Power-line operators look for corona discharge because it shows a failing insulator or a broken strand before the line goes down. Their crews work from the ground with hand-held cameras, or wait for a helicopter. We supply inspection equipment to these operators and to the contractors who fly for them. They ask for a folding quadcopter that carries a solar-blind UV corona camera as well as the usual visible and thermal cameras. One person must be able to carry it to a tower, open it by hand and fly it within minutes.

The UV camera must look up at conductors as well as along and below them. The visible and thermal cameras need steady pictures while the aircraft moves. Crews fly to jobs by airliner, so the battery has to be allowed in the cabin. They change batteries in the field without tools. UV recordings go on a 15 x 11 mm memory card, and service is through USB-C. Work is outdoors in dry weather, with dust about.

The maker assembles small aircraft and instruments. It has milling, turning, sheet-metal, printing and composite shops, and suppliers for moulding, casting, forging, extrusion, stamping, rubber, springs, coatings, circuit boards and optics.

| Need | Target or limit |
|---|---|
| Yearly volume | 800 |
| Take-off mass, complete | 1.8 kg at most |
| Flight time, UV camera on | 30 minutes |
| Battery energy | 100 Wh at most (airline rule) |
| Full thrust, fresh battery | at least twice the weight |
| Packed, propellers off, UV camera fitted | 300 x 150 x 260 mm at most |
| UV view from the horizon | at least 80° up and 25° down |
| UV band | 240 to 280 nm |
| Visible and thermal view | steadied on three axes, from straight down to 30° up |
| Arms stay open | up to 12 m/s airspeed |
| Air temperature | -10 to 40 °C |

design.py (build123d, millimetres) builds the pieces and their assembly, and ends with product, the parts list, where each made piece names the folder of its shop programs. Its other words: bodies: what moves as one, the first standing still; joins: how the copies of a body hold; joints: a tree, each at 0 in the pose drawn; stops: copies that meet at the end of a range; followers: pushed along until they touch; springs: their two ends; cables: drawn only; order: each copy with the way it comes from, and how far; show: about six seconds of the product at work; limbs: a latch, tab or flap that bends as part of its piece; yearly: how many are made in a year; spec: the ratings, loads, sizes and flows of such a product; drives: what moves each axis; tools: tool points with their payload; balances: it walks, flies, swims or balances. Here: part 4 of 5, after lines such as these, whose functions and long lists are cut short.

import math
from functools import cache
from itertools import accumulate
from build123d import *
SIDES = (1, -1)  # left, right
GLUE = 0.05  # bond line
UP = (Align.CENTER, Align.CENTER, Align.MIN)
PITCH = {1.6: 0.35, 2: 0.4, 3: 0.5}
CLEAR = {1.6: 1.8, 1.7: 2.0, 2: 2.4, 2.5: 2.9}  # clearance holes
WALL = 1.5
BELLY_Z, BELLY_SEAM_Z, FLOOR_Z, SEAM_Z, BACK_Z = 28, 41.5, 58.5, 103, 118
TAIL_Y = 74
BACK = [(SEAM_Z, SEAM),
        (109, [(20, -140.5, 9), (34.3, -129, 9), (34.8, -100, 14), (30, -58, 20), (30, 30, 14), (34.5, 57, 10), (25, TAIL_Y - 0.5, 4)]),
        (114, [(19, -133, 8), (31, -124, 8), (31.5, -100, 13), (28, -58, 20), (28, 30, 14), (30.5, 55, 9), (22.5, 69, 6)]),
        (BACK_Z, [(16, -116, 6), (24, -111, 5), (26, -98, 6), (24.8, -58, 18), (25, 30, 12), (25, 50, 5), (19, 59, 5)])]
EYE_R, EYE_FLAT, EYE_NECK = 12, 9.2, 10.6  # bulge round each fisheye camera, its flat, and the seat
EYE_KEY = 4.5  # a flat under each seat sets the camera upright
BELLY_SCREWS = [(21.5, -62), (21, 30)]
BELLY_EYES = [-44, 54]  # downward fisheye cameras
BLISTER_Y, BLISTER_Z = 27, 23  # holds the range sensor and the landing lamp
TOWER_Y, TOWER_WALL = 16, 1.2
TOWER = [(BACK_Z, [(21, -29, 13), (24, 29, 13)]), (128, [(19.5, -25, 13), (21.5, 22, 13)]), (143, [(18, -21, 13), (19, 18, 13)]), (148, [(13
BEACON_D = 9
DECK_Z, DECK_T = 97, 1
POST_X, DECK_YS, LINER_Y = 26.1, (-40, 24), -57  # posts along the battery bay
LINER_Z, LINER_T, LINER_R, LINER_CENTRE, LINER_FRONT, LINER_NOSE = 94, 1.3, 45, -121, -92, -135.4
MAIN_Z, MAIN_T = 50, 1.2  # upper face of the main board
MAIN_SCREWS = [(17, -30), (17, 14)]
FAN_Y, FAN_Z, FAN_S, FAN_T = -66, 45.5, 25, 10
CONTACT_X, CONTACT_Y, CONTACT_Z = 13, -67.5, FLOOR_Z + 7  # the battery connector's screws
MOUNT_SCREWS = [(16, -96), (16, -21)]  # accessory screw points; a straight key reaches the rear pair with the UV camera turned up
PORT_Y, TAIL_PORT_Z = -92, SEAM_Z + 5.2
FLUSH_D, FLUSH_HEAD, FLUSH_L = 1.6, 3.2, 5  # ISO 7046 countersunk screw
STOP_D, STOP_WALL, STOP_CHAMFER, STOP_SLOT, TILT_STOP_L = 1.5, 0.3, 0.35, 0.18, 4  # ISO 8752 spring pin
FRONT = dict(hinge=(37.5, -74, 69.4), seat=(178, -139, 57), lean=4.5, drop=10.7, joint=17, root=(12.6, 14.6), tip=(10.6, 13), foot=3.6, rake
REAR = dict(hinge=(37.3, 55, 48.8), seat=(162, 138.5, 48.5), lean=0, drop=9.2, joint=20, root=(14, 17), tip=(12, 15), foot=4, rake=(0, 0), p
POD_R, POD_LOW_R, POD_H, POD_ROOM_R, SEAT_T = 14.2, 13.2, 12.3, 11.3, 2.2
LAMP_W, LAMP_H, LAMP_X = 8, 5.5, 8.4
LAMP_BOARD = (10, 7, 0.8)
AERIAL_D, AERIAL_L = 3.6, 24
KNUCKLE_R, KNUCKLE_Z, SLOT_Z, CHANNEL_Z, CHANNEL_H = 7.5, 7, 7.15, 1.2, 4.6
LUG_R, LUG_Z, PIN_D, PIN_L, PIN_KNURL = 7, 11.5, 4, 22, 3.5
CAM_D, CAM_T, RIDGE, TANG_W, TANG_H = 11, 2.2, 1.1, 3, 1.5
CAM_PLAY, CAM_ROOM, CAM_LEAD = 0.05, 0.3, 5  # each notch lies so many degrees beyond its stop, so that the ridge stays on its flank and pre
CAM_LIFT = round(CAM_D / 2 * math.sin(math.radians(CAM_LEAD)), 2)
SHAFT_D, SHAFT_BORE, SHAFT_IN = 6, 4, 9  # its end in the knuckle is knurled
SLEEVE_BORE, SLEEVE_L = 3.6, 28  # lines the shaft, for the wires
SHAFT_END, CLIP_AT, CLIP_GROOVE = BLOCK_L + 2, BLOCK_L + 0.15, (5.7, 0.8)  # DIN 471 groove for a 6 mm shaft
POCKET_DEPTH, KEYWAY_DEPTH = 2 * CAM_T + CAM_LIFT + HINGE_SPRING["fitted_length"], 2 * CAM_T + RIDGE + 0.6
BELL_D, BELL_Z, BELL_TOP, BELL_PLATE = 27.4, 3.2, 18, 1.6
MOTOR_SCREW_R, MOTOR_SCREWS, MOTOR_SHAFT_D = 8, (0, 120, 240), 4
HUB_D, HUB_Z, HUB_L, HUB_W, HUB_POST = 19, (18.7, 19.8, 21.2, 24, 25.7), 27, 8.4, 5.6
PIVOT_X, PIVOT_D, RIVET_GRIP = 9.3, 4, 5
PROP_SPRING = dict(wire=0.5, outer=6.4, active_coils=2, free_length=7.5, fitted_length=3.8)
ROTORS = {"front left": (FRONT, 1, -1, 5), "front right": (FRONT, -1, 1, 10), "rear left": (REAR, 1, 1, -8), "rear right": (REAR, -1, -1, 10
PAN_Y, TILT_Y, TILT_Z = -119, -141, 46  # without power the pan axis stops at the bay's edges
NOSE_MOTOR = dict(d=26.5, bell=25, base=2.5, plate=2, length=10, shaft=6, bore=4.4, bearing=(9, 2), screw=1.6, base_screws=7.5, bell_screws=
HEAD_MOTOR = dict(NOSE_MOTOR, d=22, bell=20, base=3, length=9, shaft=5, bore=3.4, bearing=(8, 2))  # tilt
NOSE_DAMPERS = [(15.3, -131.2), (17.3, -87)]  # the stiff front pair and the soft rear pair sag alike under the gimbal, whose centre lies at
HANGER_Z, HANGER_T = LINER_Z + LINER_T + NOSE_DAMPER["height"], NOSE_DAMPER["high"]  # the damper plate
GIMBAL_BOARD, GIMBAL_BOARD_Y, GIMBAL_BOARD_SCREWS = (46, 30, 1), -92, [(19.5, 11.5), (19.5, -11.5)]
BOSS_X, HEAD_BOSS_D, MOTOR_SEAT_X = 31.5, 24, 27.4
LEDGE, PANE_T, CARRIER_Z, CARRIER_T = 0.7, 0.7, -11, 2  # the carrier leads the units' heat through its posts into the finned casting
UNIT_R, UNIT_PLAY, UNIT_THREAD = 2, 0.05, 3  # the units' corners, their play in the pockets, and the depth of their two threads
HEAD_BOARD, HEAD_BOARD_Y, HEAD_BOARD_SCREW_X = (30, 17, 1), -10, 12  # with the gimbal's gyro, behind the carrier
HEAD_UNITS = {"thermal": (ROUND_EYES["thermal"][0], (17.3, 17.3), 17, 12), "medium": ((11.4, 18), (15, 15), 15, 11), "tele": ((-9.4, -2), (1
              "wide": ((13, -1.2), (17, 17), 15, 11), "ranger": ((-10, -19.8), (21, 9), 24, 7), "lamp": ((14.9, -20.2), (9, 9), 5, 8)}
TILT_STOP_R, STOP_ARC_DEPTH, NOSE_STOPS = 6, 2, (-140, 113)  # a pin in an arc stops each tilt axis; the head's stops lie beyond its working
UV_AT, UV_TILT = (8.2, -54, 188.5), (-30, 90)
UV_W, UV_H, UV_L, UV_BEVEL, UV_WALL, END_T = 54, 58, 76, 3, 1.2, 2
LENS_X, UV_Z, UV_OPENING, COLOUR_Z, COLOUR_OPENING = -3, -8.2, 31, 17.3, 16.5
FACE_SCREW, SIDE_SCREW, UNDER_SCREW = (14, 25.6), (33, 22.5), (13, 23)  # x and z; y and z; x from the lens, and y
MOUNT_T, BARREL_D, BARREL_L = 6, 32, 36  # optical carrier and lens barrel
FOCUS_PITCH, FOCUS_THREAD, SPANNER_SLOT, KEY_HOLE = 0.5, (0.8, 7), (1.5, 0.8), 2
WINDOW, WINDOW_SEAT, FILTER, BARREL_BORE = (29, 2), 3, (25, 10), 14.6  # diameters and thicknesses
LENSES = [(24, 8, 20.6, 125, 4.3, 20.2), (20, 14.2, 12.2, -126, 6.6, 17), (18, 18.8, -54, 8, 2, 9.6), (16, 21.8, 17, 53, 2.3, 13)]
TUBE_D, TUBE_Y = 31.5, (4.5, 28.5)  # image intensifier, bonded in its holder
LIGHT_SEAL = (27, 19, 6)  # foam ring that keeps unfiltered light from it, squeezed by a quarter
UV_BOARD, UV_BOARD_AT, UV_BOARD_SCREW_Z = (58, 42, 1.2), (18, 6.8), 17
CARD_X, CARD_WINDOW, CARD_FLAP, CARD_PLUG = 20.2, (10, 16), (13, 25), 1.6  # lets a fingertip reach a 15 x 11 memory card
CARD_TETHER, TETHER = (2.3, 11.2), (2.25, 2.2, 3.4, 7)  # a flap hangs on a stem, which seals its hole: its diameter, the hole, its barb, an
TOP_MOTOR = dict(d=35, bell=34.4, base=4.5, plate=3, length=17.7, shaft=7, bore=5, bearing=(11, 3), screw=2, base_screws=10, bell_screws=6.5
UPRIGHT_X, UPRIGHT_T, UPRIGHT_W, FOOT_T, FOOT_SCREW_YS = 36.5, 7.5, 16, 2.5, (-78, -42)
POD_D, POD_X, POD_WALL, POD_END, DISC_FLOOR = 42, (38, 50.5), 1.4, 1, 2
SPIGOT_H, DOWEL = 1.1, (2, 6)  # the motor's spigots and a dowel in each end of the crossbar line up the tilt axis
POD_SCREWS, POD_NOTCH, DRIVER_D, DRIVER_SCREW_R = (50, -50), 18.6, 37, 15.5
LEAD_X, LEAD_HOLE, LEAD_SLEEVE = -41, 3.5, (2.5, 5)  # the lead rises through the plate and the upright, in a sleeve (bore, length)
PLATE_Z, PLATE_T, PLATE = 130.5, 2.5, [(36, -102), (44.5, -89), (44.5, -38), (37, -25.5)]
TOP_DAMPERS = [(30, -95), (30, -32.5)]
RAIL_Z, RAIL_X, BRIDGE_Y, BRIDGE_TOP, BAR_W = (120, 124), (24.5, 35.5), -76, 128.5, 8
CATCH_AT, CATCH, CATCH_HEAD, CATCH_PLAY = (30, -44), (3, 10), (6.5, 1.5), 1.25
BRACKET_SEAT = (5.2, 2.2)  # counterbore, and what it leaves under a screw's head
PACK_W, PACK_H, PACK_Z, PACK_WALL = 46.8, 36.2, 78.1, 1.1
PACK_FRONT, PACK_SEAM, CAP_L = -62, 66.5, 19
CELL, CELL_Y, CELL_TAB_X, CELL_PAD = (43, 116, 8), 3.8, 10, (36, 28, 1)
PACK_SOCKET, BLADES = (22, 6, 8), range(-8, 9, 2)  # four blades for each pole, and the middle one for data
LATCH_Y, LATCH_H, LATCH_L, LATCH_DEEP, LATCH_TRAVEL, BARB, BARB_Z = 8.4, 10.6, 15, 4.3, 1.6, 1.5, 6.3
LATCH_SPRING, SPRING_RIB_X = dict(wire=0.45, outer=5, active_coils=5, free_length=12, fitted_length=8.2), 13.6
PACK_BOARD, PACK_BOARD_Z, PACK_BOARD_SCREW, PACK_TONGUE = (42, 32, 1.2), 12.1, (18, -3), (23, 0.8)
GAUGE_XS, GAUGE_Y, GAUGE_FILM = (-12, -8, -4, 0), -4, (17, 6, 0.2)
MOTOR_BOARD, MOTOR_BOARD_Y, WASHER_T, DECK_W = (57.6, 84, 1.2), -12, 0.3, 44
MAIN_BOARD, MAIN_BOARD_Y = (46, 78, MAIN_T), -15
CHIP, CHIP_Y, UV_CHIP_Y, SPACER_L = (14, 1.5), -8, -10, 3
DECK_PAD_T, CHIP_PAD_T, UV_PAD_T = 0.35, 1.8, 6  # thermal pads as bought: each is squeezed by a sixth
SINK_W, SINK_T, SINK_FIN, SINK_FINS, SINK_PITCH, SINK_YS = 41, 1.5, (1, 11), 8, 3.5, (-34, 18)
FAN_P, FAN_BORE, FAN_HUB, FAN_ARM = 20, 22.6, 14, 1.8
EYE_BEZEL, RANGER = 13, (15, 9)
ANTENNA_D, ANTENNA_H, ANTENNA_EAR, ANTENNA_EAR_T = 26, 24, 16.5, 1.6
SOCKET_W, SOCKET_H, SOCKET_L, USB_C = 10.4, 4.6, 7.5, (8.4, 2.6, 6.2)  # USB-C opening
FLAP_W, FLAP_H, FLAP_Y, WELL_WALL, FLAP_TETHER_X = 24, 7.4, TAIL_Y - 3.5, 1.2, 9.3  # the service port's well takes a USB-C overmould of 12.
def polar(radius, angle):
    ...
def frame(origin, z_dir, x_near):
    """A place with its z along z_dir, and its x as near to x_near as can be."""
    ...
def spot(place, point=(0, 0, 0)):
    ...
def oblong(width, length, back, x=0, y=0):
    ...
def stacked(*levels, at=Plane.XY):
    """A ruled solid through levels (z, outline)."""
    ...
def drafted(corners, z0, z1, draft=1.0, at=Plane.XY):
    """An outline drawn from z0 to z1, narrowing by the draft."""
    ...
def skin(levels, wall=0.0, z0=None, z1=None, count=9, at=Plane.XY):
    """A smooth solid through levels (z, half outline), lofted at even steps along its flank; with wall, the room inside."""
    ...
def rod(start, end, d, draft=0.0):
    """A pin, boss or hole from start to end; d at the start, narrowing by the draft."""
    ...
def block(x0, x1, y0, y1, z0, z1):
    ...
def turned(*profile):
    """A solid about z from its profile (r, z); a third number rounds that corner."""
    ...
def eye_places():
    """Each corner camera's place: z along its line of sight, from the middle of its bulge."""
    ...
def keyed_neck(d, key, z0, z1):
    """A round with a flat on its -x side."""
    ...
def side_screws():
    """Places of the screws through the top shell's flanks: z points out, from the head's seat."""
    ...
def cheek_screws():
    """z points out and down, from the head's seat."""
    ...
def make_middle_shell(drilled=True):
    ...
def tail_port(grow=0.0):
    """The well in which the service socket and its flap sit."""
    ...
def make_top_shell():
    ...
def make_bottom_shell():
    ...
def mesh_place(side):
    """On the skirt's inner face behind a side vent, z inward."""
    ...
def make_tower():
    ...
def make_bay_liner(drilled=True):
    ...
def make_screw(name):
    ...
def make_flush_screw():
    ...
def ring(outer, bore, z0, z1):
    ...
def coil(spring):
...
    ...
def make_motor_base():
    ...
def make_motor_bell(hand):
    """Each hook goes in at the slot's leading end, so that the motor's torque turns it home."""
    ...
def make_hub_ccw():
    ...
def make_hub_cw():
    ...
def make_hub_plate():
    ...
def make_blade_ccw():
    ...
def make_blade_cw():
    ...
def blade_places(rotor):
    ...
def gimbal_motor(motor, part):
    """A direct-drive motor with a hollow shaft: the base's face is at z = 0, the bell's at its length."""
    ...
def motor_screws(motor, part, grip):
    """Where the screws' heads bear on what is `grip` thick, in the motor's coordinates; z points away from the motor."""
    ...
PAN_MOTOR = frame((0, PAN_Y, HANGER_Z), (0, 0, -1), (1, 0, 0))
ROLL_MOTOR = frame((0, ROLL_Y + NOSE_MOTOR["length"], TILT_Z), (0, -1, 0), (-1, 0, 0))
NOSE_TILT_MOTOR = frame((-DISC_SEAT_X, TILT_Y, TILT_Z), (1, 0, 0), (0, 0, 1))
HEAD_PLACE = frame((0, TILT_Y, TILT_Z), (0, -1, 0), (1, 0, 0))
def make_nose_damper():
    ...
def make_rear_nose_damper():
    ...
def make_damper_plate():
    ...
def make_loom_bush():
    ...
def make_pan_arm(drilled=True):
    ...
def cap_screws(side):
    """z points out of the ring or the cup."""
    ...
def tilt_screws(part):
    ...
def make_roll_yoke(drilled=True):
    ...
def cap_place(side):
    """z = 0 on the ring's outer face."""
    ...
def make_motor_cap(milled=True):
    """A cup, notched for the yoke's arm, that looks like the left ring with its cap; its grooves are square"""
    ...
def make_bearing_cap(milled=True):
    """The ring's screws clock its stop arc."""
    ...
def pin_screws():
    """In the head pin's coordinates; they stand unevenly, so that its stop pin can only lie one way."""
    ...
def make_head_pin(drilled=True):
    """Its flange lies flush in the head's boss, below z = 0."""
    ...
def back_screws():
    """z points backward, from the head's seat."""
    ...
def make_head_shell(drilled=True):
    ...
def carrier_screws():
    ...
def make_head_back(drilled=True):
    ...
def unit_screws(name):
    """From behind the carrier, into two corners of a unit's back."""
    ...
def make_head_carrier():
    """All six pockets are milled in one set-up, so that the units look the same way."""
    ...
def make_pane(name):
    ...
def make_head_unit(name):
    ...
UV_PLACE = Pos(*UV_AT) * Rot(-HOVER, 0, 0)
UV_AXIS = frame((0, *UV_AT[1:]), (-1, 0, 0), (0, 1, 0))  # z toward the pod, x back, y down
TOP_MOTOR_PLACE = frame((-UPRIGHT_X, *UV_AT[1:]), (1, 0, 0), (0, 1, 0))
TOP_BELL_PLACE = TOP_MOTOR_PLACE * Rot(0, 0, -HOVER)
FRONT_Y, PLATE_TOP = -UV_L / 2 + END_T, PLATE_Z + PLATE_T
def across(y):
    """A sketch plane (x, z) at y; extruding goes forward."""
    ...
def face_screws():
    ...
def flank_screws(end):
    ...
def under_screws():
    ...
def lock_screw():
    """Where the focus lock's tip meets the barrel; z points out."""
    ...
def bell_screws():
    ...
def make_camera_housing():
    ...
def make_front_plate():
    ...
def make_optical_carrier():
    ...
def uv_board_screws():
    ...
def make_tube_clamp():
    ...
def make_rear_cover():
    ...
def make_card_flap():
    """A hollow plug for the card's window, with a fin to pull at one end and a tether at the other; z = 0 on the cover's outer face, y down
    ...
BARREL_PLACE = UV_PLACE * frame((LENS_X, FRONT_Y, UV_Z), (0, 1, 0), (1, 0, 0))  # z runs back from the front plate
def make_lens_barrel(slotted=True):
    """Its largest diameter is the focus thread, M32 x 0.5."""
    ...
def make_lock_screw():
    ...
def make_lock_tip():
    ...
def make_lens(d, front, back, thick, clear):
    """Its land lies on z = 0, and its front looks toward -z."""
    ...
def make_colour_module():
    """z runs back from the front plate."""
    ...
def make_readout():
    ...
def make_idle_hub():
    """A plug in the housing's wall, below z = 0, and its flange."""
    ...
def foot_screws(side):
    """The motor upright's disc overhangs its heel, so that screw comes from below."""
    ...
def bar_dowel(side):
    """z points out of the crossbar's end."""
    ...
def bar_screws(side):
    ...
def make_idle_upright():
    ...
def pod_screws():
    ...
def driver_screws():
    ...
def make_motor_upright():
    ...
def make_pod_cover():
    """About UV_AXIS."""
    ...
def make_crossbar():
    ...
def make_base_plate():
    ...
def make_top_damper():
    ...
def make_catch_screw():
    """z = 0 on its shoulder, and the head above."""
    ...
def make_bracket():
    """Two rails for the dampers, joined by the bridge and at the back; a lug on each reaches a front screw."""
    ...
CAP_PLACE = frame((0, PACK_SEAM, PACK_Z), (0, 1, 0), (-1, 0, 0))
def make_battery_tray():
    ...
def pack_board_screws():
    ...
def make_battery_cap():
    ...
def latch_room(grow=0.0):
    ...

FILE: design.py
def make_battery_latch():
    """z = 0 where its spring bears, z outward; x along the battery from the seam, backward."""
    floor = SPRING_RIB_X + LATCH_SPRING["fitted_length"]
    face, lug = PACK_W / 2 - 0.1 - floor, PACK_W / 2 - PACK_WALL - 0.2 - floor
    with BuildPart() as latch:
        add(drafted(oblong(LATCH_L - 0.3, LATCH_H, 0.6, LATCH_L / 2), -LATCH_DEEP, face, 0.5))
        add(drafted(oblong(LATCH_L + 2.6, 6, 0.4, LATCH_L / 2 - 0.2), -LATCH_DEEP, lug, 0.5))  # lugs, behind the tray's and the cap's wall
        with BuildSketch(Plane.XZ):
            Polygon((1, face - 0.1), (BARB_Z, face - 0.1), (BARB_Z, face + BARB + 0.1), (BARB_Z - 1, face + BARB + 0.1), align=None)
        extrude(amount=LATCH_H / 2 - 1, both=True)
        add(drafted(oblong(5.2, LATCH_H - 0.8, 1, LATCH_L - 3.1), face - 0.1, face + 2.2, 3))
        add([drafted(oblong(0.9, LATCH_H - 3, 0.3, LATCH_L - 3.1 + k * 1.9), face + 2.1, face + 2.6, 10) for k in (-0.5, 0.5)])
        add(latch_room(), mode=Mode.SUBTRACT)
        add(rod((LATCH_L / 2, 0, 0.1), (LATCH_L / 2, 0, -3.5), LATCH_SPRING["outer"] - 2 * LATCH_SPRING["wire"] - 0.3, 3))
    return latch.part


def latch_place(side):
    return frame((side * (SPRING_RIB_X + LATCH_SPRING["fitted_length"]), PACK_SEAM, PACK_Z + LATCH_Y), (side, 0, 0), (0, 1, 0))


def make_latch_spring():
    return coil(LATCH_SPRING)


def make_cell():
    width, length, height = CELL
    with BuildPart() as cell:
        with BuildSketch(Plane.XZ):
            with Locations((0, height / 2)):
                RectangleRounded(width, height, 3)
        extrude(amount=length / 2, both=True)
        with Locations(*((side * CELL_TAB_X, length / 2 + 1.5, height / 2) for side in SIDES)):
            Box(10, 3.2, 0.3)
    return cell.part


def make_pack_socket():
    """Its face at y = 0; each slot has a funnel."""
    with BuildPart() as socket:
        Box(*PACK_SOCKET, align=(Align.CENTER, Align.MIN, Align.CENTER))
        add([stacked((0, oblong(1.8, 6.6, 0.1, x)), (-1.2, oblong(0.7, 5, 0.1, x)), (-5, oblong(0.7, 5, 0.1, x)), at=Plane.XZ) for x in BLADES], mode=Mode.SUBTRACT)
    return socket.part


def make_blade_connector():
    """Its foot stands on z = 0; the battery meets its face at y = 0."""
    height = PACK_Z - CONTACT_Z
    with BuildPart() as plug:
        with BuildSketch():
            with Locations((0, CONTACT_Y - PACK_FRONT)):
                RectangleRounded(2 * CONTACT_X + 6, 7, 2)
                with GridLocations(2 * CONTACT_X, 1, 2, 1):
                    Circle(CLEAR[2] / 2, mode=Mode.SUBTRACT)
        extrude(amount=1.6)
        add(block(-10, 10, -5, 0, 0, height + 4))
        add([stacked(*((-y, oblong(thick, high, 0.05, x, height)) for y, thick, high in ((-0.5, 0.6, 4.6), (3.7, 0.6, 4.6), (4.5, 0.2, 3.4))), at=Plane.XZ) for x in BLADES])  # pointed blades
    return plug.part


# ---------------------------------------------------------------- Boards, cooling and sensors

def deck_screws():
    return mirrored([(POST_X, y) for y in DECK_YS])


def make_deck():
    front, rear = DECK_YS
    with BuildPart() as deck:
        with BuildSketch():
            with Locations((0, (front + rear) / 2)):
                RectangleRounded(DECK_W, rear - front + 10, 2)
            with Locations(*((0, y) for y in DECK_YS)):
                SlotCenterToCenter(2 * POST_X, 5.4)
            with Locations(*deck_screws()):
                Circle(CLEAR[2] / 2, mode=Mode.SUBTRACT)
        extrude(amount=DECK_T)
    return deck.part


def make_pad(width, length, height):
    with BuildPart() as pad:
        Box(width, length, height, align=UP)
    return pad.part


def make_motor_board():
    width, length, _ = MOTOR_BOARD
    return board(*MOTOR_BOARD, [(x, y - MOTOR_BOARD_Y) for x, y in deck_screws()], notches=[(side * width / 2, -length / 2, 12.6, 20) for side in SIDES])


def make_main_board():
    return board(*MAIN_BOARD, [(x, y - MAIN_BOARD_Y) for x, y in mirrored(MAIN_SCREWS)])


def make_gimbal_board():
    return board(*GIMBAL_BOARD, mirrored(GIMBAL_BOARD_SCREWS))


def make_head_board():
    return board(*HEAD_BOARD, mirrored([(HEAD_BOARD_SCREW_X, 0)]))


def make_battery_board():
    (width, height, _), (tongue, low) = PACK_BOARD, PACK_TONGUE
    return board(*PACK_BOARD, mirrored([PACK_BOARD_SCREW]), notches=[(side * width / 2, height / 2, width - tongue, height - 2 * low) for side in SIDES], hole=CLEAR[1.7])


def make_lamp_board():
    return board(*LAMP_BOARD, radius=1)


def make_driver_board():
    return board(DRIVER_D, 0, 1, mirrored([(DRIVER_SCREW_R, 0)]), notches=[(0, 0, 5, 5)])


def make_uv_board():
    return board(*UV_BOARD, [(UNDER_SCREW[1] - UV_BOARD_AT[1], j * UV_BOARD_SCREW_Z) for j in SIDES])


def sink_section():
    """(x, z): the base's face at z = 0, the fins above it."""
    thick, high = SINK_FIN
    fins = [(k - (SINK_FINS - 1) / 2) * SINK_PITCH for k in range(SINK_FINS)]
    comb = [p for x in fins for p in ((x - thick / 2, SINK_T), (x - thick / 2, SINK_T + high), (x + thick / 2, SINK_T + high), (x + thick / 2, SINK_T))]
    return [(SINK_W / 2, SINK_T), (SINK_W / 2, 0), (-SINK_W / 2, 0), (-SINK_W / 2, SINK_T), *comb]


def make_heat_sink():
    with BuildPart() as sink:
        with BuildSketch(across(SINK_YS[1])):
            Polygon(*reversed(sink_section()), align=None)
        extrude(amount=SINK_YS[1] - SINK_YS[0])
        with Locations(*mirrored(MAIN_SCREWS)):
            Cylinder(CLEAR[2] / 2, 2 * SINK_T, mode=Mode.SUBTRACT)
    return sink.part


def make_fan_frame():
    """The air leaves at z = 0."""
    with BuildPart() as housing:
        with BuildSketch():
            RectangleRounded(FAN_S, FAN_S, 2.1)
            Circle(FAN_BORE / 2, mode=Mode.SUBTRACT)
            with GridLocations(FAN_P, FAN_P, 2, 2):
                Circle(1.4, mode=Mode.SUBTRACT)
        extrude(amount=FAN_T)
        Cylinder(FAN_HUB / 2, FAN_ARM, align=UP)
        with PolarLocations((FAN_HUB + FAN_BORE) / 4, 3, -90):
            Box((FAN_BORE - FAN_HUB) / 2 + 1, 3.4, FAN_ARM, align=UP)
    return housing.part


def make_fan_rotor():
    low, high = FAN_ARM + 0.1, FAN_T - 0.5
    with BuildPart() as rotor:
        add(turned((0, low), (FAN_HUB / 2, low), (FAN_HUB / 2, high, 0.6), (0, high)))
        with PolarLocations(FAN_HUB / 2 + 1.4, 7):
            with Locations(Pos(0, 0, (low + high) / 2) * Rot(55, 0, 0)):
                Box(4, 6.4, 0.6)
    return rotor.part


def make_fisheye():
    """z along its line of sight, as in the bulge that holds it."""
    rim, shoulder = EYE_FLAT + GLUE, EYE_FLAT - WALL - GLUE
    with BuildPart() as camera:
        add(rod((0, 0, 1.5), (0, 0, shoulder), 11.8))
        add(keyed_neck(EYE_NECK - 2 * GLUE, EYE_KEY - GLUE, shoulder, rim))
        add(turned((0, rim), (EYE_BEZEL / 2, rim), (EYE_BEZEL / 2, rim + 1.4, 0.6), (4.9, rim + 1.4), (4.2, rim + 0.5), (0, rim + 0.5)))
    return camera.part


def make_fisheye_lens():
    with BuildPart() as dome:
        with BuildSketch(Plane.XZ):
            with BuildLine():
                Polyline((0, 2.5), (0, 0), (4.2, 0), (4.2, 0.2))
                RadiusArc((4.2, 0.2), (0, 2.5), -5)
            make_face()
        revolve(axis=Axis.Z)
    return dome.part


def make_range_sensor():
    with BuildPart() as sensor:
        add(drafted(oblong(*RANGER, 3), 0, 6, 0))
        with GridLocations(4.4, 1, 3, 1):
            Cylinder(1.7, 1, mode=Mode.SUBTRACT)
    return sensor.part


def make_antenna():
    with BuildPart() as antenna:
        with BuildSketch():
            SlotCenterToCenter(2 * ANTENNA_EAR, 5.6)
            with GridLocations(2 * ANTENNA_EAR, 1, 2, 1):
                Circle(CLEAR[2] / 2, mode=Mode.SUBTRACT)
        extrude(amount=ANTENNA_EAR_T)
        add(turned((0, 0), (ANTENNA_D / 2, 0), (ANTENNA_D / 2, 5), (ANTENNA_D / 2 - 2, 5), (ANTENNA_D / 2 - 2, ANTENNA_H, 2), (0, ANTENNA_H)))
    return antenna.part


def make_beacon():
    return turned((0, -3.5), (BEACON_D / 2 + 1, -3.5), (BEACON_D / 2 + 1, -1.25), (BEACON_D / 2, -1.25), (BEACON_D / 2, 1, 0.9), (0, 1))


def make_usb_socket():
    """Its mouth at z = 0."""
    with BuildPart() as socket:
        add(drafted(oblong(SOCKET_W, SOCKET_H, 1), 0, -SOCKET_L, 0))
        with BuildSketch():
            SlotOverall(*USB_C[:2])
            Rectangle(6.7, 0.7, mode=Mode.SUBTRACT)
        extrude(amount=-USB_C[2], mode=Mode.SUBTRACT)
    return socket.part


def make_usb_plug():
    """Right-angled; the lead leaves toward -x."""
    with BuildPart() as plug:
        with BuildSketch():
            SlotOverall(*USB_C[:2])
            Rectangle(6.9, 0.9, mode=Mode.SUBTRACT)
        extrude(amount=0.2 - USB_C[2])
        add(drafted(oblong(12, 7, 2), 0, 6, 0))
        add(stacked((5, oblong(16, 7, 2, -2)), (10, oblong(16, 7, 2, -2)), (11, oblong(14, 5, 1.5, -2))))
    return plug.part


def tether(wall):
    """A flap's stem, down from z = 0 through a wall, and its barb."""
    d, _, barb, slack = TETHER
    return turned((0, 0.3), (0, -wall - slack - 2), (d / 2 - 0.3, -wall - slack - 2), (barb / 2, -wall - slack - 0.4), (barb / 2, -wall - slack), (d / 2, -wall - slack), (d / 2, 0.3))


def make_port_flap():
    """It sits on the well's floor, flush with the skin; a fin at one end gives a grip, and the other hangs on its tether."""
    with BuildPart() as flap:
        add(tail_port(0.2))
        add(skin(BACK), mode=Mode.INTERSECT)
        add(drafted(oblong(1.8, FLAP_H - 2, 0.6, 2.5 - FLAP_W / 2, TAIL_PORT_Z), -FLAP_Y - 0.5, -TAIL_Y - 3, 2, at=Plane.XZ))
        add(frame((FLAP_TETHER_X, FLAP_Y, TAIL_PORT_Z), (0, 1, 0), (1, 0, 0)) * tether(WELL_WALL))
    return flap.part


# ---------------------------------------------------------------- Where the pieces go

HERE, FLIP = Location(), Rot(180, 0, 0)
SEATS = [seat_place(arm, side) for arm, side, _, _ in ROTORS.values()]
HUBS = [hub_place(*rotor) for rotor in ROTORS.values()]
HANDS = {1: "Anticlockwise", -1: "Clockwise"}
CCW_HUBS, CW_HUBS = ([hub_place(*rotor) for rotor in ROTORS.values() if rotor[2] == hand] for hand in HANDS)
RIDGES = [*(front_ridge(side) for side in SIDES), *(rear_ridge(side) for side in SIDES)]
NOSE_MOTORS = [PAN_MOTOR, ROLL_MOTOR]
HEAD_BOARD_PLACE = HEAD_PLACE * Pos(0, HEAD_BOARD_Y, CARRIER_Z - CARRIER_T - SPACER_L) * Rot(0, 180, 0)
FISHEYES = [*eye_places(), *(Pos(0, y, BELLY_Z + EYE_FLAT + 1.45) * FLIP for y in BELLY_EYES)]
FAN_PLACE = frame((0, FAN_Y + FAN_T / 2, FAN_Z), (0, -1, 0), (1, 0, 0))
MOTOR_BOARD_Z, MAIN_LOW = DECK_Z + DECK_T + WASHER_T, MAIN_Z - MAIN_T
MAIN_PLACE = Pos(0, MAIN_BOARD_Y, MAIN_Z) * Rot(0, 180, 0)
GIMBAL_BOARD_Z = HANGER_Z + HANGER_T + SPACER_L
UV_BOARD_PLACE = UV_PLACE * frame((UV_BOARD_AT[0], UV_BOARD_AT[1], 0), (1, 0, 0), (0, 1, 0))
UV_CHIP_PLACE = UV_BOARD_PLACE * Pos(UV_CHIP_Y - UV_BOARD_AT[1], 0, UV_BOARD[2])
IDLE_HUB_PLACE = frame((UV_AT[0] + UV_W / 2, *UV_AT[1:]), (1, 0, 0), (0, *polar(1, sum(UV_TILT) / 2 - 90)))
HEAD_PIN_PLACE = frame((BOSS_X, TILT_Y, TILT_Z), (1, 0, 0), (0, 1, 0))
IDLE_BEARINGS = [HEAD_PIN_PLACE * Pos(0, 0, 1.2), frame((UPRIGHT_X, *UV_AT[1:]), (1, 0, 0), (0, 1, 0))]


if __name__ == "__main__":
    small, plain, middling, long = (make_screw(f"TAPPING {size}") for size in ("1.7x5", "2x6", "2x8", "2x10"))
    cap_screw, pan_screw, flush_screw = make_screw("ISO4762 M2x5"), make_screw("ISO7045 M2x6"), make_flush_screw()
    front_arm, rear_arm, front_leg, rear_leg = make_front_arm(), make_rear_arm(), make_front_leg(), make_rear_leg()
    sliding_cam, front_cam, rear_cam, hinge_spring = make_sliding_cam(), make_front_cam(), make_rear_cam(), make_hinge_spring()
    hinge_block, hinge_shaft, circlip, hinge_pin, hinge_bush = make_rear_hinge_block(), make_rear_hinge_shaft(), make_circlip(), make_hinge_pin(), make_hinge_bush()
    lamp_lens, lamp_board, aerial = make_lamp_lens(), make_lamp_board(), ring(AERIAL_D, 0, 0, AERIAL_L)
    motor_base, windings, poles, motor_bearing = make_motor_base(), coils(11.4, 22.6, 3.4, 14.8), magnets(23, 25.8, 4.2, 14.4), ring(9, 4, 0, 4)
    bell_ccw, bell_cw, hub_ccw, hub_cw = make_motor_bell(1), make_motor_bell(-1), make_hub_ccw(), make_hub_cw()
    hub_plate, blade_ccw, blade_cw, rivet, prop_spring = make_hub_plate(), make_blade_ccw(), make_blade_cw(), make_rivet(), coil(PROP_SPRING)
    nose_base, nose_bell, nose_windings, nose_bearing = (gimbal_motor(NOSE_MOTOR, part) for part in ("base", "bell", "windings", "bearing"))
    head_bearing, fine_screw, catch_screw, dowel = gimbal_motor(HEAD_MOTOR, "bearing"), make_screw("ISO7045 M1.6x4"), make_catch_screw(), make_dowel(*DOWEL)
    top_bearing, inner_ring, outer_ring = gimbal_motor(TOP_MOTOR, "bearing"), make_bearing_ring(True), make_bearing_ring(False)
    nose_damper, rear_damper, top_damper = make_nose_damper(), make_rear_nose_damper(), make_top_damper()
    tray, latch, latch_spring, cell = make_battery_tray(), make_battery_latch(), make_latch_spring(), make_cell()
    fisheye, dome, usb_socket, chip = make_fisheye(), make_fisheye_lens(), make_usb_socket(), make_pad(CHIP[0], *CHIP)
    shaft_sleeve, tilt_stop = ring(SHAFT_BORE - GLUE, SLEEVE_BORE, 0, SLEEVE_L), make_spring_pin(TILT_STOP_L)
    spacer, washer, insert = ring(4, 2.2, 0, SPACER_L), ring(5, 2.2, 0, WASHER_T), ring(3.5, 2.5, -4, 0)
    assembly = Compound(children=[
        HERE * make_middle_shell(),  # Middle shell-1
        HERE * make_top_shell(),  # Top shell-1
        HERE * make_bottom_shell(),  # Bottom shell-1
        HERE * make_bay_liner(),  # Bay liner-1
        Pos(0, TOWER_Y, 0) * make_tower(),  # Antenna tower-1
        HERE * make_port_flap(),  # Port flap-1
        *[mesh_place(side) * make_pad(37, 14, 0.3) for side in SIDES],  # Dust mesh
        *[place * small for place in side_screws()],  # Shell screw
        *[place * long for place in cheek_screws()],  # Cheek screw
        *[Pos(x, y, BELLY_SEAM_Z - WALL) * FLIP * plain for x, y in mirrored(BELLY_SCREWS)],  # Belly screw
        *[Pos(side * POST_X, LINER_Y, LINER_Z + LINER_T) * plain for side in SIDES],  # Liner screw
        *[Pos(x, y, BACK_Z) * insert for x, y in mirrored(MOUNT_SCREWS)],  # Insert
        Pos(0, 0, DECK_Z) * make_deck(),  # Deck-1
        Pos(0, sum(DECK_YS) / 2, DECK_Z + DECK_T) * make_pad(DECK_W - 2, 66, DECK_PAD_T),  # Deck pad-1
        *[Pos(x, y, DECK_Z + DECK_T) * washer for x, y in deck_screws()],  # Deck washer
        Pos(0, MOTOR_BOARD_Y, MOTOR_BOARD_Z) * make_motor_board(),  # Motor board-1
        *[Pos(x, y, MOTOR_BOARD_Z + MOTOR_BOARD[2]) * middling for x, y in deck_screws()],  # Deck screw
        Pos(0, PACK_FRONT, CONTACT_Z) * make_blade_connector(),  # Blade connector-1
        *[Pos(side * CONTACT_X, CONTACT_Y, CONTACT_Z + 1.6) * plain for side in SIDES],  # Connector screw
        MAIN_PLACE * make_main_board(),  # Main board-1
        Pos(0, CHIP_Y, MAIN_LOW) * FLIP * chip,  # Processor-1
        Pos(0, CHIP_Y, MAIN_LOW - CHIP[1]) * FLIP * make_pad(CHIP[0], CHIP[0], CHIP_PAD_T),  # Processor pad-1
        Pos(0, 0, MAIN_LOW - SPACER_L) * Rot(0, 180, 0) * make_heat_sink(),  # Heat sink-1
        *[Pos(x, y, MAIN_LOW - SPACER_L) * spacer for x, y in mirrored(MAIN_SCREWS)],  # Sink spacer
        *[Pos(x, y, MAIN_LOW - SPACER_L - SINK_T) * FLIP * long for x, y in mirrored(MAIN_SCREWS)],  # Sink screw
        FAN_PLACE * make_fan_frame(),  # Fan frame-1
        FAN_PLACE * make_fan_rotor(),  # Fan impeller-1
        FAN_PLACE * Pos(0, 0, FAN_T) * make_pad(FAN_S, FAN_S, 0.3),  # Fan mesh-1
        *[place * fisheye for place in FISHEYES],  # Fisheye camera
        *[place * Pos(0, 0, EYE_FLAT + 0.55) * dome for place in FISHEYES],  # Fisheye lens
        Pos(0, BLISTER_Y, BLISTER_Z) * make_range_sensor(),  # Range sensor-1
        Pos(0, TOWER_Y, BACK_Z) * make_antenna(),  # Satellite antenna-1
        *[Pos(side * ANTENNA_EAR, TOWER_Y, BACK_Z + ANTENNA_EAR_T) * plain for side in SIDES],  # Antenna screw
        Pos(0, TOWER_Y, TOWER[-1][0]) * make_beacon(),  # Beacon-1
        Pos(0, PORT_Y, BACK_Z) * usb_socket,  # Accessory socket-1
        frame((0, FLAP_Y, TAIL_PORT_Z), (0, 1, 0), (1, 0, 0)) * usb_socket,  # Service socket-1

        *[Pos(0, 0, PACK_Z) * Rot(0, angle, 0) * tray for angle in (0, 180)],  # Battery tray
        CAP_PLACE * make_battery_cap(),  # Battery cap-1
        CAP_PLACE * Pos(sum(GAUGE_XS) / len(GAUGE_XS), GAUGE_Y, CAP_L - PACK_WALL) * FLIP * make_pad(*GAUGE_FILM),  # Gauge window-1
        *[Pos(0, CELL_Y, PACK_Z - PACK_H / 2 + PACK_WALL + k * CELL[2]) * cell for k in range(4)],  # Cell
        frame((0, CELL_Y - CELL[1] / 2, PACK_Z - 1), (0, -1, 0), (1, 0, 0)) * make_pad(*CELL_PAD),  # Cell pad-1
        Pos(0, PACK_FRONT, PACK_Z) * make_pack_socket(),  # Battery socket-1
        CAP_PLACE * Pos(0, 0, PACK_BOARD_Z) * make_battery_board(),  # Battery board-1
        *[CAP_PLACE * place * small for place in pack_board_screws()],  # Battery board screw
        *[latch_place(side) * latch for side in SIDES],  # Battery latch
        *[latch_place(side) * Pos(LATCH_L / 2, 0, 0) * FLIP * latch_spring for side in SIDES],  # Latch spring

        *[arm_place(FRONT, side) * front_arm for side in SIDES],  # Front arm
        *[arm_place(REAR, side) * rear_arm for side in SIDES],  # Rear arm
        *[arm_place(arm, side) * arm_screw(arm) * flush_screw for arm, side, _, _ in ROTORS.values()],  # Arm screw
        *[seat * front_leg for seat in SEATS[:2]],  # Front leg
        *[seat * rear_leg for seat in SEATS[2:]],  # Rear leg
        *[seat * place * small for seat in SEATS for place in leg_screws()],  # Leg screw
        *[seat * lamp_lens for seat in SEATS[:2]],  # Front lamp lens
        *[seat * lamp_lens for seat in SEATS[2:]],  # Rear lamp lens
        *[seat * frame((LAMP_X - LAMP_BOARD[2], 0, LAMP_BOARD[1] / 2 - POD_H + GLUE), (1, 0, 0), (0, 1, 0)) * lamp_board for seat in SEATS],  # Lamp board
        *[seat * Pos(-arm["rake"][1], 0, 1.5 - leg_length(arm)) * aerial for seat, (arm, *_) in zip(SEATS, ROTORS.values())],  # Radio aerial
        front_knuckle(1) * make_front_knuckle_left(),  # Front left knuckle-1
        front_knuckle(-1) * make_front_knuckle_right(),  # Front right knuckle-1
        rear_knuckle(1) * make_rear_knuckle_left(),  # Rear left knuckle-1
        rear_knuckle(-1) * make_rear_knuckle_right(),  # Rear right knuckle-1
        *[place * sliding_cam for place in RIDGES],  # Sliding cam
        *[place * Pos(0, 0, CAM_T + CAM_LIFT - POCKET_DEPTH) * hinge_spring for place in RIDGES],  # Hinge spring
        *[front_stack(side) * Pos(0, 0, KNUCKLE_Z - CAM_T) * front_cam for side in SIDES],  # Front cam
        *[front_stack(side) * Pos(0, 0, -KNUCKLE_Z) * hinge_bush for side in SIDES],  # Hinge bush
        *[front_stack(side) * Pos(0, 0, -PIN_L / 2) * hinge_pin for side in SIDES],  # Hinge pin
        *[rear_block(side) * Pos(0, 0, -CAM_T) * Rot(0, 0, 90 - side * CAM_LEAD) * rear_cam for side in SIDES],  # Rear cam
        *[rear_block(side) * hinge_block for side in SIDES],  # Hinge block
        *[rear_knuckle(side) * hinge_shaft for side in SIDES],  # Hinge shaft
        *[rear_knuckle(side) * Pos(0, 0, -SHAFT_END - 1.2) * shaft_sleeve for side in SIDES],  # Shaft sleeve
        *[rear_knuckle(side) * Pos(0, 0, -CLIP_AT - 0.7) * circlip for side in SIDES],  # Circlip
        *[place * middling for side in SIDES for place in block_screws(side)],  # Block screw

        *[seat * motor_base for seat in SEATS],  # Rotor motor base
        *[seat * windings for seat in SEATS],  # Rotor motor stator
        *[seat * Pos(0, 0, z) * motor_bearing for seat in SEATS for z in (0, 10.6)],  # Rotor motor bearing
        *[place * bell_ccw for place in CCW_HUBS],  # Anticlockwise motor bell
        *[place * bell_cw for place in CW_HUBS],  # Clockwise motor bell
        *[place * poles for place in HUBS],  # Rotor motor magnets
        *[seat * Pos(*polar(MOTOR_SCREW_R, angle), -SEAT_T) * FLIP * cap_screw for seat in SEATS for angle in MOTOR_SCREWS],  # Motor screw, thread lock
        *[place * Pos(0, 0, BELL_TOP - 2) * prop_spring for place in HUBS],  # Propeller spring
        *[place * hub_ccw for place in CCW_HUBS],  # Anticlockwise hub
        *[place * hub_cw for place in CW_HUBS],  # Clockwise hub
        *[place * hub_plate for place in HUBS],  # Hub plate
        *[place * blade_ccw for rotor in ROTORS.values() if rotor[2] > 0 for place in blade_places(rotor)],  # Anticlockwise blade
        *[place * blade_cw for rotor in ROTORS.values() if rotor[2] < 0 for place in blade_places(rotor)],  # Clockwise blade
        *[place * Pos(side * PIVOT_X, 0, HUB_Z[4] - 0.7) * rivet for place in HUBS for side in SIDES],  # Blade rivet

        *[Pos(x, y, LINER_Z + LINER_T) * nose_damper for x, y in mirrored(NOSE_DAMPERS[:1])],  # Nose damper
        *[Pos(x, y, LINER_Z + LINER_T) * rear_damper for x, y in mirrored(NOSE_DAMPERS[1:])],  # Rear nose damper
        HERE * make_damper_plate(),  # Damper plate-1
        Pos(0, PAN_Y, HANGER_Z + HANGER_T) * make_loom_bush(),  # Loom bush-1
        Pos(0, GIMBAL_BOARD_Y, GIMBAL_BOARD_Z) * make_gimbal_board(),  # Gimbal board-1
        *[Pos(x, y + GIMBAL_BOARD_Y, GIMBAL_BOARD_Z - SPACER_L) * spacer for x, y in mirrored(GIMBAL_BOARD_SCREWS)],  # Gimbal board spacer
        *[Pos(x, y + GIMBAL_BOARD_Y, GIMBAL_BOARD_Z + GIMBAL_BOARD[2]) * pan_screw for x, y in mirrored(GIMBAL_BOARD_SCREWS)],  # Gimbal board screw
        *[place * nose_base for place in NOSE_MOTORS],  # Nose motor base
        *[place * nose_windings for place in NOSE_MOTORS],  # Nose motor stator
        *[place * Pos(0, 0, z) * nose_bearing for place in NOSE_MOTORS for z in (0, 5.6)],  # Nose motor bearing
        *[place * nose_bell for place in NOSE_MOTORS],  # Nose motor bell
        NOSE_TILT_MOTOR * gimbal_motor(HEAD_MOTOR, "base"),  # Head motor base-1
        NOSE_TILT_MOTOR * gimbal_motor(HEAD_MOTOR, "windings"),  # Head motor stator-1
        *[NOSE_TILT_MOTOR * Pos(0, 0, z) * head_bearing for z in (0, 4.6)],  # Head motor bearing
        NOSE_TILT_MOTOR * gimbal_motor(HEAD_MOTOR, "bell"),  # Head motor bell-1
        *[motor * place * fine_screw for motor, part, grip in ((PAN_MOTOR, "base", HANGER_T), (PAN_MOTOR, "bell", 2), (ROLL_MOTOR, "base", 2), (ROLL_MOTOR, "bell", 2)) for place in motor_screws(NOSE_MOTOR, part, grip)],  # Nose motor screw, thread lock
        *[place * fine_screw for part in ("base", "bell") for place in tilt_screws(part)],  # Head motor screw, thread lock
        HERE * make_pan_arm(),  # Pan arm-1
        HERE * make_roll_yoke(),  # Roll yoke-1
        cap_place(-1) * make_motor_cap(),  # Motor cap-1
        cap_place(1) * make_bearing_cap(),  # Bearing cap-1
        *[place * flush_screw for side in SIDES for place in cap_screws(side)],  # Yoke cap screw
        HEAD_PIN_PLACE * make_head_pin(),  # Head pin-1
        *[HEAD_PIN_PLACE * place * flush_screw for place in pin_screws()],  # Head pin screw
        *[place * inner_ring for place in IDLE_BEARINGS],  # Idle bearing inner ring
        *[place * outer_ring for place in IDLE_BEARINGS],  # Idle bearing outer ring
        HEAD_PLACE * make_head_shell(),  # Head shell-1
        HEAD_PLACE * make_head_back(),  # Head back-1
        HEAD_PLACE * make_head_carrier(),  # Head carrier-1
        *[HEAD_PLACE * place * pan_screw for place in carrier_screws()],  # Carrier screw
        *[HEAD_PLACE * place * fine_screw for name in HEAD_UNITS for place in unit_screws(name)],  # Sensor screw
        *[HEAD_PLACE * place * fine_screw for place in back_screws()],  # Head back screw
        HEAD_BOARD_PLACE * make_head_board(),  # Head board-1
        *[HEAD_BOARD_PLACE * Pos(side * HEAD_BOARD_SCREW_X, 0, -SPACER_L) * spacer for side in SIDES],  # Head board spacer
        *[HEAD_BOARD_PLACE * Pos(side * HEAD_BOARD_SCREW_X, 0, HEAD_BOARD[2]) * washer for side in SIDES],  # Head board washer
        *[HEAD_BOARD_PLACE * Pos(side * HEAD_BOARD_SCREW_X, 0, HEAD_BOARD[2] + WASHER_T) * pan_screw for side in SIDES],  # Head board screw
        HEAD_PLACE * make_head_unit("thermal"),  # Thermal camera-1
        HEAD_PLACE * make_head_unit("medium"),  # Medium camera-1
        HEAD_PLACE * make_head_unit("tele"),  # Tele camera-1
        HEAD_PLACE * make_head_unit("wide"),  # Wide camera-1
        HEAD_PLACE * make_head_unit("ranger"),  # Laser rangefinder-1
        HEAD_PLACE * make_head_unit("lamp"),  # Infrared lamp-1
        HEAD_PLACE * make_pane("thermal"),  # Thermal window-1
        HEAD_PLACE * make_pane("medium"),  # Medium window-1
        HEAD_PLACE * make_pane("tele"),  # Tele window-1
        HEAD_PLACE * make_pane("wide"),  # Wide window-1
        HEAD_PLACE * make_pane("ranger"),  # Rangefinder window-1
        HEAD_PLACE * make_pane("lamp"),  # Lamp window-1

        HERE * make_bracket(),  # Bracket-1
        *[Pos(x, y, BACK_Z + BRACKET_SEAT[1]) * make_screw("ISO4762 M2.5x6") for x, y in mirrored(MOUNT_SCREWS)],  # Bracket screw
        Pos(0, PORT_Y, BACK_Z) * make_usb_plug(),  # Accessory plug-1
        *[Pos(x, y, RAIL_Z[1]) * top_damper for x, y in mirrored(TOP_DAMPERS)],  # Top damper
        HERE * make_base_plate(),  # Base plate-1
        *[Pos(x, y, PLATE_Z) * FLIP * catch_screw for x, y in mirrored([CATCH_AT])],  # Catch screw, thread lock
        Pos(LEAD_X, UV_AT[1], PLATE_Z - 0.5) * ring(LEAD_HOLE - GLUE, LEAD_SLEEVE[0], 0, LEAD_SLEEVE[1]),  # Lead sleeve-1
        HERE * make_crossbar(),  # Crossbar-1
        *[bar_dowel(side) * Pos(0, 0, DISC_FLOOR - DOWEL[1]) * dowel for side in SIDES],  # Crossbar dowel
        HERE * make_motor_upright(),  # Motor upright-1
        HERE * make_idle_upright(),  # Idle upright-1
        *[place * cap_screw for side in SIDES for place in foot_screws(side)],  # Foot screw, thread lock
        *[place * cap_screw for side in SIDES for place in bar_screws(side)],  # Crossbar screw, thread lock
        TOP_MOTOR_PLACE * gimbal_motor(TOP_MOTOR, "base"),  # Tilt motor base-1

        TOP_MOTOR_PLACE * gimbal_motor(TOP_MOTOR, "windings"),  # Tilt motor stator-1
        *[TOP_MOTOR_PLACE * Pos(0, 0, z) * top_bearing for z in (0, 11.3)],  # Tilt motor bearing
        TOP_BELL_PLACE * gimbal_motor(TOP_MOTOR, "bell"),  # Tilt motor bell-1
        *[TOP_MOTOR_PLACE * place * cap_screw for place in motor_screws(TOP_MOTOR, "base", DISC_FLOOR)],  # Tilt motor screw, thread lock
        *[UV_PLACE * place * make_screw("ISO7045 M2x4") for place in bell_screws()],  # Tilt bell screw, thread lock
        UV_AXIS * Pos(0, 0, UPRIGHT_X + UPRIGHT_T) * make_driver_board(),  # Tilt driver board-1
        *[place * pan_screw for place in driver_screws()],  # Driver board screw
        UV_AXIS * make_pod_cover(),  # Pod cover-1
        *[place * flush_screw for place in pod_screws()],  # Pod screw
        UV_PLACE * make_camera_housing(),  # Camera housing-1
        UV_PLACE * make_front_plate(),  # Front plate-1
        UV_PLACE * make_rear_cover(),  # Rear cover-1
        UV_PLACE * make_optical_carrier(),  # Optical carrier-1
        UV_PLACE * make_tube_clamp(),  # Tube holder-1
        *[UV_PLACE * place * flush_screw for place in (*face_screws(), *flank_screws(-1), *flank_screws(1), *under_screws())],  # Housing screw
        UV_PLACE * frame((CARD_X, UV_L / 2, 0), (0, 1, 0), (1, 0, 0)) * make_card_flap(),  # Card flap-1
        IDLE_HUB_PLACE * make_idle_hub(),  # Idle hub-1
        *[place * Pos(TILT_STOP_R, 0, TILT_STOP_L - 1.2) * Rot(0, 0, 90) * tilt_stop for place in (IDLE_HUB_PLACE, HEAD_PIN_PLACE)],  # Tilt stop pin
        BARREL_PLACE * make_lens_barrel(),  # Lens barrel-1
        UV_PLACE * lock_screw() * make_lock_screw(),  # Focus lock screw-1
        UV_PLACE * lock_screw() * make_lock_tip(),  # Focus lock tip-1
        BARREL_PLACE * Pos(0, 0, WINDOW_SEAT) * ring(WINDOW[0], 0, -WINDOW[1], 0),  # UV window-1
        BARREL_PLACE * Pos(0, 0, LENSES[0][1]) * make_lens(LENSES[0][0], *LENSES[0][2:]),  # UV front lens-1
        BARREL_PLACE * Pos(0, 0, LENSES[1][1]) * make_lens(LENSES[1][0], *LENSES[1][2:]),  # UV second lens-1
        BARREL_PLACE * Pos(0, 0, LENSES[2][1]) * make_lens(LENSES[2][0], *LENSES[2][2:]),  # UV third lens-1
        BARREL_PLACE * Pos(0, 0, LENSES[3][1]) * make_lens(LENSES[3][0], *LENSES[3][2:]),  # UV rear lens-1
        BARREL_PLACE * Pos(0, 0, BARREL_L - FILTER[1]) * ring(FILTER[0], 0, 0, FILTER[1]),  # Solar-blind filter-1
        BARREL_PLACE * Pos(0, 0, BARREL_L) * ring(*LIGHT_SEAL[:2], 0, LIGHT_SEAL[2]),  # Light seal-1
        BARREL_PLACE * Pos(0, 0, TUBE_Y[0] - FRONT_Y) * ring(TUBE_D, 0, 0, TUBE_Y[1] - TUBE_Y[0]),  # Image intensifier-1
        BARREL_PLACE * Pos(0, 0, TUBE_Y[1] - FRONT_Y) * make_readout(),  # UV readout-1
        BARREL_PLACE * Pos(0, UV_Z - COLOUR_Z, 0) * Rot(0, 0, 180) * make_colour_module(),  # Colour camera-1
        BARREL_PLACE * Pos(0, UV_Z - COLOUR_Z, 0) * ring(COLOUR_OPENING + 0.5, 0, 0, 1.2),  # Colour window-1
        UV_BOARD_PLACE * make_uv_board(),  # UV camera board-1
        *[UV_PLACE * place * pan_screw for place in uv_board_screws()],  # UV board screw
        UV_CHIP_PLACE * chip,  # Video processor-1
        UV_CHIP_PLACE * Pos(0, 0, CHIP[1]) * make_pad(CHIP[0], CHIP[0], UV_PAD_T),  # Video processor pad-1
    ])


def made(folder, material, finish, **more):
    return {"folder": folder, "material": material, "finish": finish, **more}


def bought(name, material=None, finish=None, grams=None, **more):
    return {"bought": name, **({"material": material, "finish": finish, "grams": grams} if material else {}), **more}


def tapped_holes(d, pitch, spots, z0, z1):
    return [{"male": False, "d": d, "pitch": pitch, "from": [x, y, z0], "to": [x, y, z1]} for x, y in spots]


def motor_threads(motor, part):
    spots = [tuple(spot(place))[:2] for place in motor_screws(motor, part, 0)]
    return tapped_holes(motor["screw"], PITCH[motor["screw"]], spots, *((0, motor["base"]) if part == "base" else (motor["length"], motor["length"] - motor["plate"])))


def unit_threads(name):
    return tapped_holes(1.6, PITCH[1.6], [tuple(spot(place))[:2] for place in unit_screws(name)], CARRIER_Z, CARRIER_Z + UNIT_THREAD)


def focus_thread(male, start, end):
    return [{"male": male, "d": BARREL_D, "pitch": FOCUS_PITCH, "from": list(start), "to": list(end)}]


GREY, DARK, BLACK = "#787b7e plastic", "#3a3c40 plastic", "#17181a plastic"
ANODISED, GREY_ANODISED, BLACK_ANODISED = "#a4a7aa anodised aluminium", "#5d6064 anodised aluminium", "#1c1d20 anodised aluminium"
ROTOR_MOTOR = "brushless outrunner motor 2311, 14.8 V, 560 rpm/V, 15 A, sensorless, with a right- or left-handed twist-lock seat"
NOSE_DRIVE, HEAD_DRIVE = (f"brushless gimbal motor {size} with hollow shaft and absolute magnetic encoder, 14.8 V, 0.5 A" for size in (2004, 1603))
TOP_DRIVE = "brushless gimbal motor 2810 with hollow shaft and 14-bit magnetic encoder, 14.8 V, 1 A"
FAN, FISHEYE = "axial fan 25 x 25 x 10, 5 V, 4 m3/h", "fisheye camera module, 200 degrees, with serialiser, 5 V 0.25 W over its coaxial lead"
FLUSH = bought("countersunk screw ISO 7046 M1.6 x 5", "steel", "blackened steel", 0.08, threads=[{"male": True, "d": FLUSH_D, "pitch": 0.35, "from": [0, 0, -0.8], "to": [0, 0, -FLUSH_L]}])
FOCUS_LOCK = "set screw with nylon tip M3 x 6, socket 1.5"
SPACER = bought("round spacer M2 x 3, bore 2.2, outside 4, nylon", "pa6", "natural white nylon", 0.03)
SOCKET = bought("USB-C socket with leads, 20 V 3 A", "pbt and steel", BLACK, 1)
# Every screw into metal is set with thread-locking compound; the bracket's screws have a nylon patch instead, which doesn't craze the shell.
PIECES = {
    "Middle shell": made("middle_shell", "PC-ABS", GREY),
    "Top shell": made("top_shell", "PC-ABS", GREY),
    "Bottom shell": made("bottom_shell", "PC-ABS", GREY),
    "Bay liner": made("bay_liner", "PC-ABS", BLACK),
    "Antenna tower": made("antenna_tower", "PC-ABS", GREY),
    "Port flap": made("port_flap", "silicone", "#55585b rubber"),
    **{name: bought("TAPPING 1.7x5", finish="blackened steel") for name in ("Shell screw", "Battery board screw", "Leg screw")},
    **{name: bought("TAPPING 2x6") for name in ("Belly screw", "Liner screw", "Connector screw", "Antenna screw")},
    **{name: bought("TAPPING 2x8") for name in ("Block screw", "Deck screw")},
    "Dust mesh": bought("dust mesh 37 x 14, polyester, self-adhesive", "fabric", "black fabric", 0.05),
    "Fan mesh": bought("dust mesh 25 x 25, water-repellent polyester, self-adhesive rim", "fabric", "black fabric", 0.06),
    "Sink screw": bought("TAPPING 2x10"),
    "Cheek screw": bought("TAPPING 2x10", finish="blackened steel"),
    "Insert": bought("INSERT M2.5x4"),
    "Deck": made("deck", "aluminium 5052-H32", "aluminium"),
    "Deck pad": bought("thermal pad 42 x 66 x 0.35, 3 W/mK", "silicone", "#8fa6c4 rubber", 2.2),
    "Deck washer": bought("NYLON M2"),
    "Motor board": made("motor_board", "FR4", "black"),
    "Blade connector": bought("battery blade connector, 9 ways, 40 A", "pbt and brass", BLACK, 4),
    "Main board": made("main_board", "FR4", "black"),
    "Processor": bought("vision and radio processor, BGA 14 x 14, 5 W", "silicon and epoxy", BLACK, 0.7),
    "Processor pad": bought("thermal pad 14 x 14 x 1.8, 6 W/mK", "silicone", "#8fa6c4 rubber", 1.1),
    "Heat sink": made("heat_sink", "aluminium 6063-T6", "aluminium"),
    "Sink spacer": SPACER,
    "Fan frame": bought(FAN, "pbt, glass-filled", BLACK, 4.6),
    "Fan impeller": bought(FAN, "pbt, glass-filled, on a steel ring magnet", DARK, 3.2),
    "Fisheye camera": bought(FISHEYE, "aluminium", BLACK, 2.4),
    "Fisheye lens": bought(FISHEYE, "glass", "#0d1016 gloss paint", 0.2),
    "Range sensor": bought("infrared range sensor with landing lamp, 5 V 1 W", "pc", BLACK, 1.5),
    "Satellite antenna": bought("RTK satellite receiver with helical antenna and three-axis compass, 5 V 0.5 W", "ceramic and pc", "#d8d2c0 plastic", 16),
    "Beacon": bought("LED beacon lamp, white, 5 V 0.5 W", "pc", "clear", 0.6),
    "Accessory socket": SOCKET,
    "Service socket": SOCKET,

    "Battery tray": made("battery_tray", "PC-ABS V0", DARK),
    "Battery cap": made("battery_cap", "PC-ABS V0", DARK),
    "Gauge window": bought("diffusing film 17 x 6 x 0.2, self-adhesive", "pc", "#e4e6e8 plastic", 0.02),
    "Cell": bought("lithium-ion pouch cell 8043116, 3.7 V, 6.7 Ah, with thermistor", "lithium cell", "aluminium", 88),
    "Cell pad": bought("foam pad 36 x 28 x 1, self-adhesive", "foam", "black rubber", 0.1),
    "Battery socket": bought("battery blade socket, 9 ways, 40 A", "pbt and brass", BLACK, 3),
    "Battery board": made("battery_board", "FR4", "black"),
    "Battery latch": made("battery_latch", "acetal (POM)", GREY),
    "Latch spring": made("latch_spring", "stainless steel 304", "stainless steel"),

    "Front arm": made("front_arm", "PA6-GF30", GREY),
    "Rear arm": made("rear_arm", "PA6-GF30", GREY),
    "Arm screw": bought("countersunk thread-forming screw for plastics 1.6 x 5", "steel", "blackened steel", 0.08, threads=[{**FLUSH["threads"][0], "pitch": -0.6}]),
    "Front leg": made("front_leg", "PA6-GF30", GREY),
    "Rear leg": made("rear_leg", "PA6-GF30", GREY),
    "Front lamp lens": made("lamp_lens", "PC", "#ff3a22 plastic"),
    "Rear lamp lens": made("lamp_lens", "PC", "#c9d6cc plastic"),
    "Lamp board": made("lamp_board", "FR4", "black"),
    "Radio aerial": bought("sleeve dipole aerial, 2.4 and 5.8 GHz, with coaxial lead", "brass and ptfe", "brass", 1),
    **{f"{end} {hand} knuckle": made(f"{end.lower()}_{hand}_knuckle", "PA6-GF30", GREY) for end in ("Front", "Rear") for hand in ("left", "right")},
    "Sliding cam": made("sliding_cam", "alloy steel 42CrMo4", "nickel"),
    "Front cam": made("front_cam", "alloy steel 42CrMo4", "nickel"),
    "Rear cam": made("rear_cam", "alloy steel 42CrMo4", "nickel"),
    "Hinge spring": made("hinge_spring", "spring steel", "steel"),
    "Hinge pin": bought("hinge pin 4 x 22, stainless, with a straight knurl on 3.5 of one end", "stainless steel", "stainless steel", 2.1),
    "Hinge bush": made("hinge_bush", "stainless steel 303", "stainless steel"),
    "Hinge block": made("hinge_block", "aluminium 7075-T6", ANODISED),
    "Hinge shaft": made("hinge_shaft", "alloy steel 42CrMo4", "nickel"),
    "Shaft sleeve": bought("insulating sleeve, acrylic-coated glass braid, bore 3.6, wall 0.2, 28 long", "glass fabric", "black fabric", 0.09),
    "Circlip": bought("shaft circlip DIN 471 6 x 0.7, groove 5.7 x 0.8", "spring steel", "blackened steel", 0.14, flexible=True),

    "Rotor motor base": bought(ROTOR_MOTOR, "aluminium", BLACK_ANODISED, 4.5, threads=tapped_holes(2, 0.4, [polar(MOTOR_SCREW_R, angle) for angle in MOTOR_SCREWS], 0, 2.9)),
    "Rotor motor stator": bought(ROTOR_MOTOR, "copper and electrical steel", "copper", 20),
    "Rotor motor bearing": bought(ROTOR_MOTOR, "steel", "steel", 1),
    **{f"{hand} motor bell": bought(ROTOR_MOTOR, "aluminium and steel", BLACK_ANODISED, 7) for hand in HANDS.values()},
    "Rotor motor magnets": bought(ROTOR_MOTOR, "neodymium and steel", "nickel", 7.5),
    **{f"{name}, thread lock": bought("ISO4762 M2x5", finish="blackened steel") for name in ("Motor screw", "Foot screw", "Crossbar screw", "Tilt motor screw")},
    "Propeller spring": made("propeller_spring", "stainless steel 304", "stainless steel"),
    "Anticlockwise hub": made("anticlockwise_hub", "PA6-GF30", DARK),
    "Clockwise hub": made("clockwise_hub", "PA6-GF30", DARK),
    "Hub plate": made("hub_plate", "PA6-GF30", DARK),
    "Anticlockwise blade": made("anticlockwise_blade", "PA6-GF30", "#26272a plastic"),
    "Clockwise blade": made("clockwise_blade", "PA6-GF30", "#26272a plastic"),
    "Blade rivet": bought(f"RIVET 2x{RIVET_GRIP}"),

    "Nose damper": made("nose_damper", "silicone", "black rubber"),
    "Rear nose damper": made("rear_nose_damper", "silicone", "#55585b rubber"),
    "Damper plate": made("damper_plate", "aluminium 5052-H32", "aluminium"),
    "Gimbal board": made("gimbal_board", "FR4", "black"),
    "Loom bush": bought("flanged insulating bush 4.6 x 5.9 x 1.8, nylon", "pa6", "natural white nylon", 0.04),
    "Gimbal board spacer": SPACER,
    **{name: bought("ISO7045 M2x6") for name in ("Gimbal board screw", "Driver board screw", "UV board screw", "Carrier screw", "Head board screw")},
    "Nose motor base": bought(NOSE_DRIVE, "aluminium", BLACK_ANODISED, 3.6, threads=motor_threads(NOSE_MOTOR, "base")),
    "Nose motor stator": bought(NOSE_DRIVE, "copper and electrical steel", "copper", 6),
    "Nose motor bearing": bought(NOSE_DRIVE, "steel", "steel", 0.4),
    "Nose motor bell": bought(NOSE_DRIVE, "aluminium and neodymium", BLACK_ANODISED, 7, threads=motor_threads(NOSE_MOTOR, "bell")),
    "Head motor base": bought(HEAD_DRIVE, "aluminium", BLACK_ANODISED, 2.8, threads=motor_threads(HEAD_MOTOR, "base")),
    "Head motor stator": bought(HEAD_DRIVE, "copper and electrical steel", "copper", 3),
    "Head motor bearing": bought(HEAD_DRIVE, "steel", "steel", 0.3),
    "Head motor bell": bought(HEAD_DRIVE, "aluminium and neodymium", BLACK_ANODISED, 4.2, threads=motor_threads(HEAD_MOTOR, "bell")),
    **{name: bought("ISO7045 M1.6x4") for name in ("Nose motor screw, thread lock", "Head motor screw, thread lock", "Sensor screw")},
    "Yoke cap screw": FLUSH,
    "Head pin screw": FLUSH,
    "Head back screw": bought("ISO7045 M1.6x4", finish="blackened steel"),
    "Pan arm": made("pan_arm", "aluminium A380", "#2c2e31 paint"),
    "Roll yoke": made("roll_yoke", "aluminium A380", "#3d3f43 paint"),
    "Motor cap": made("motor_cap", "aluminium 6061-T6", "#3d3f43 anodised aluminium"),
    "Bearing cap": made("bearing_cap", "aluminium 6061-T6", "#55585c anodised aluminium"),
    "Head pin": made("head_pin", "aluminium 7075-T6", "aluminium"),
    "Idle bearing inner ring": bought("BEARING 683"),
    "Idle bearing outer ring": bought("BEARING 683"),
    "Head shell": made("head_shell", "aluminium A380", "#585b5e paint"),
    "Head back": made("head_back", "aluminium A380", "#585b5e paint"),
    "Head carrier": made("head_carrier", "aluminium 6061-T6", "aluminium"),
    "Head board": made("head_board", "FR4", "black"),
    "Head board spacer": SPACER,
    "Head board washer": bought("NYLON M2"),
    "Thermal camera": bought("thermal camera core, 640 x 512, with serialiser, 5 V 0.9 W over its coaxial lead", "aluminium and germanium", BLACK, 13, threads=unit_threads("thermal")),
    "Medium camera": bought("camera module, 48 MP, 70 mm equivalent, with serialiser, 5 V 0.7 W over its coaxial lead", "glass and lcp", BLACK, 7, threads=unit_threads("medium")),
    "Tele camera": bought("camera module, 48 MP, 168 mm equivalent, with serialiser, 5 V 0.7 W over its coaxial lead", "glass and lcp", BLACK, 14, threads=unit_threads("tele")),
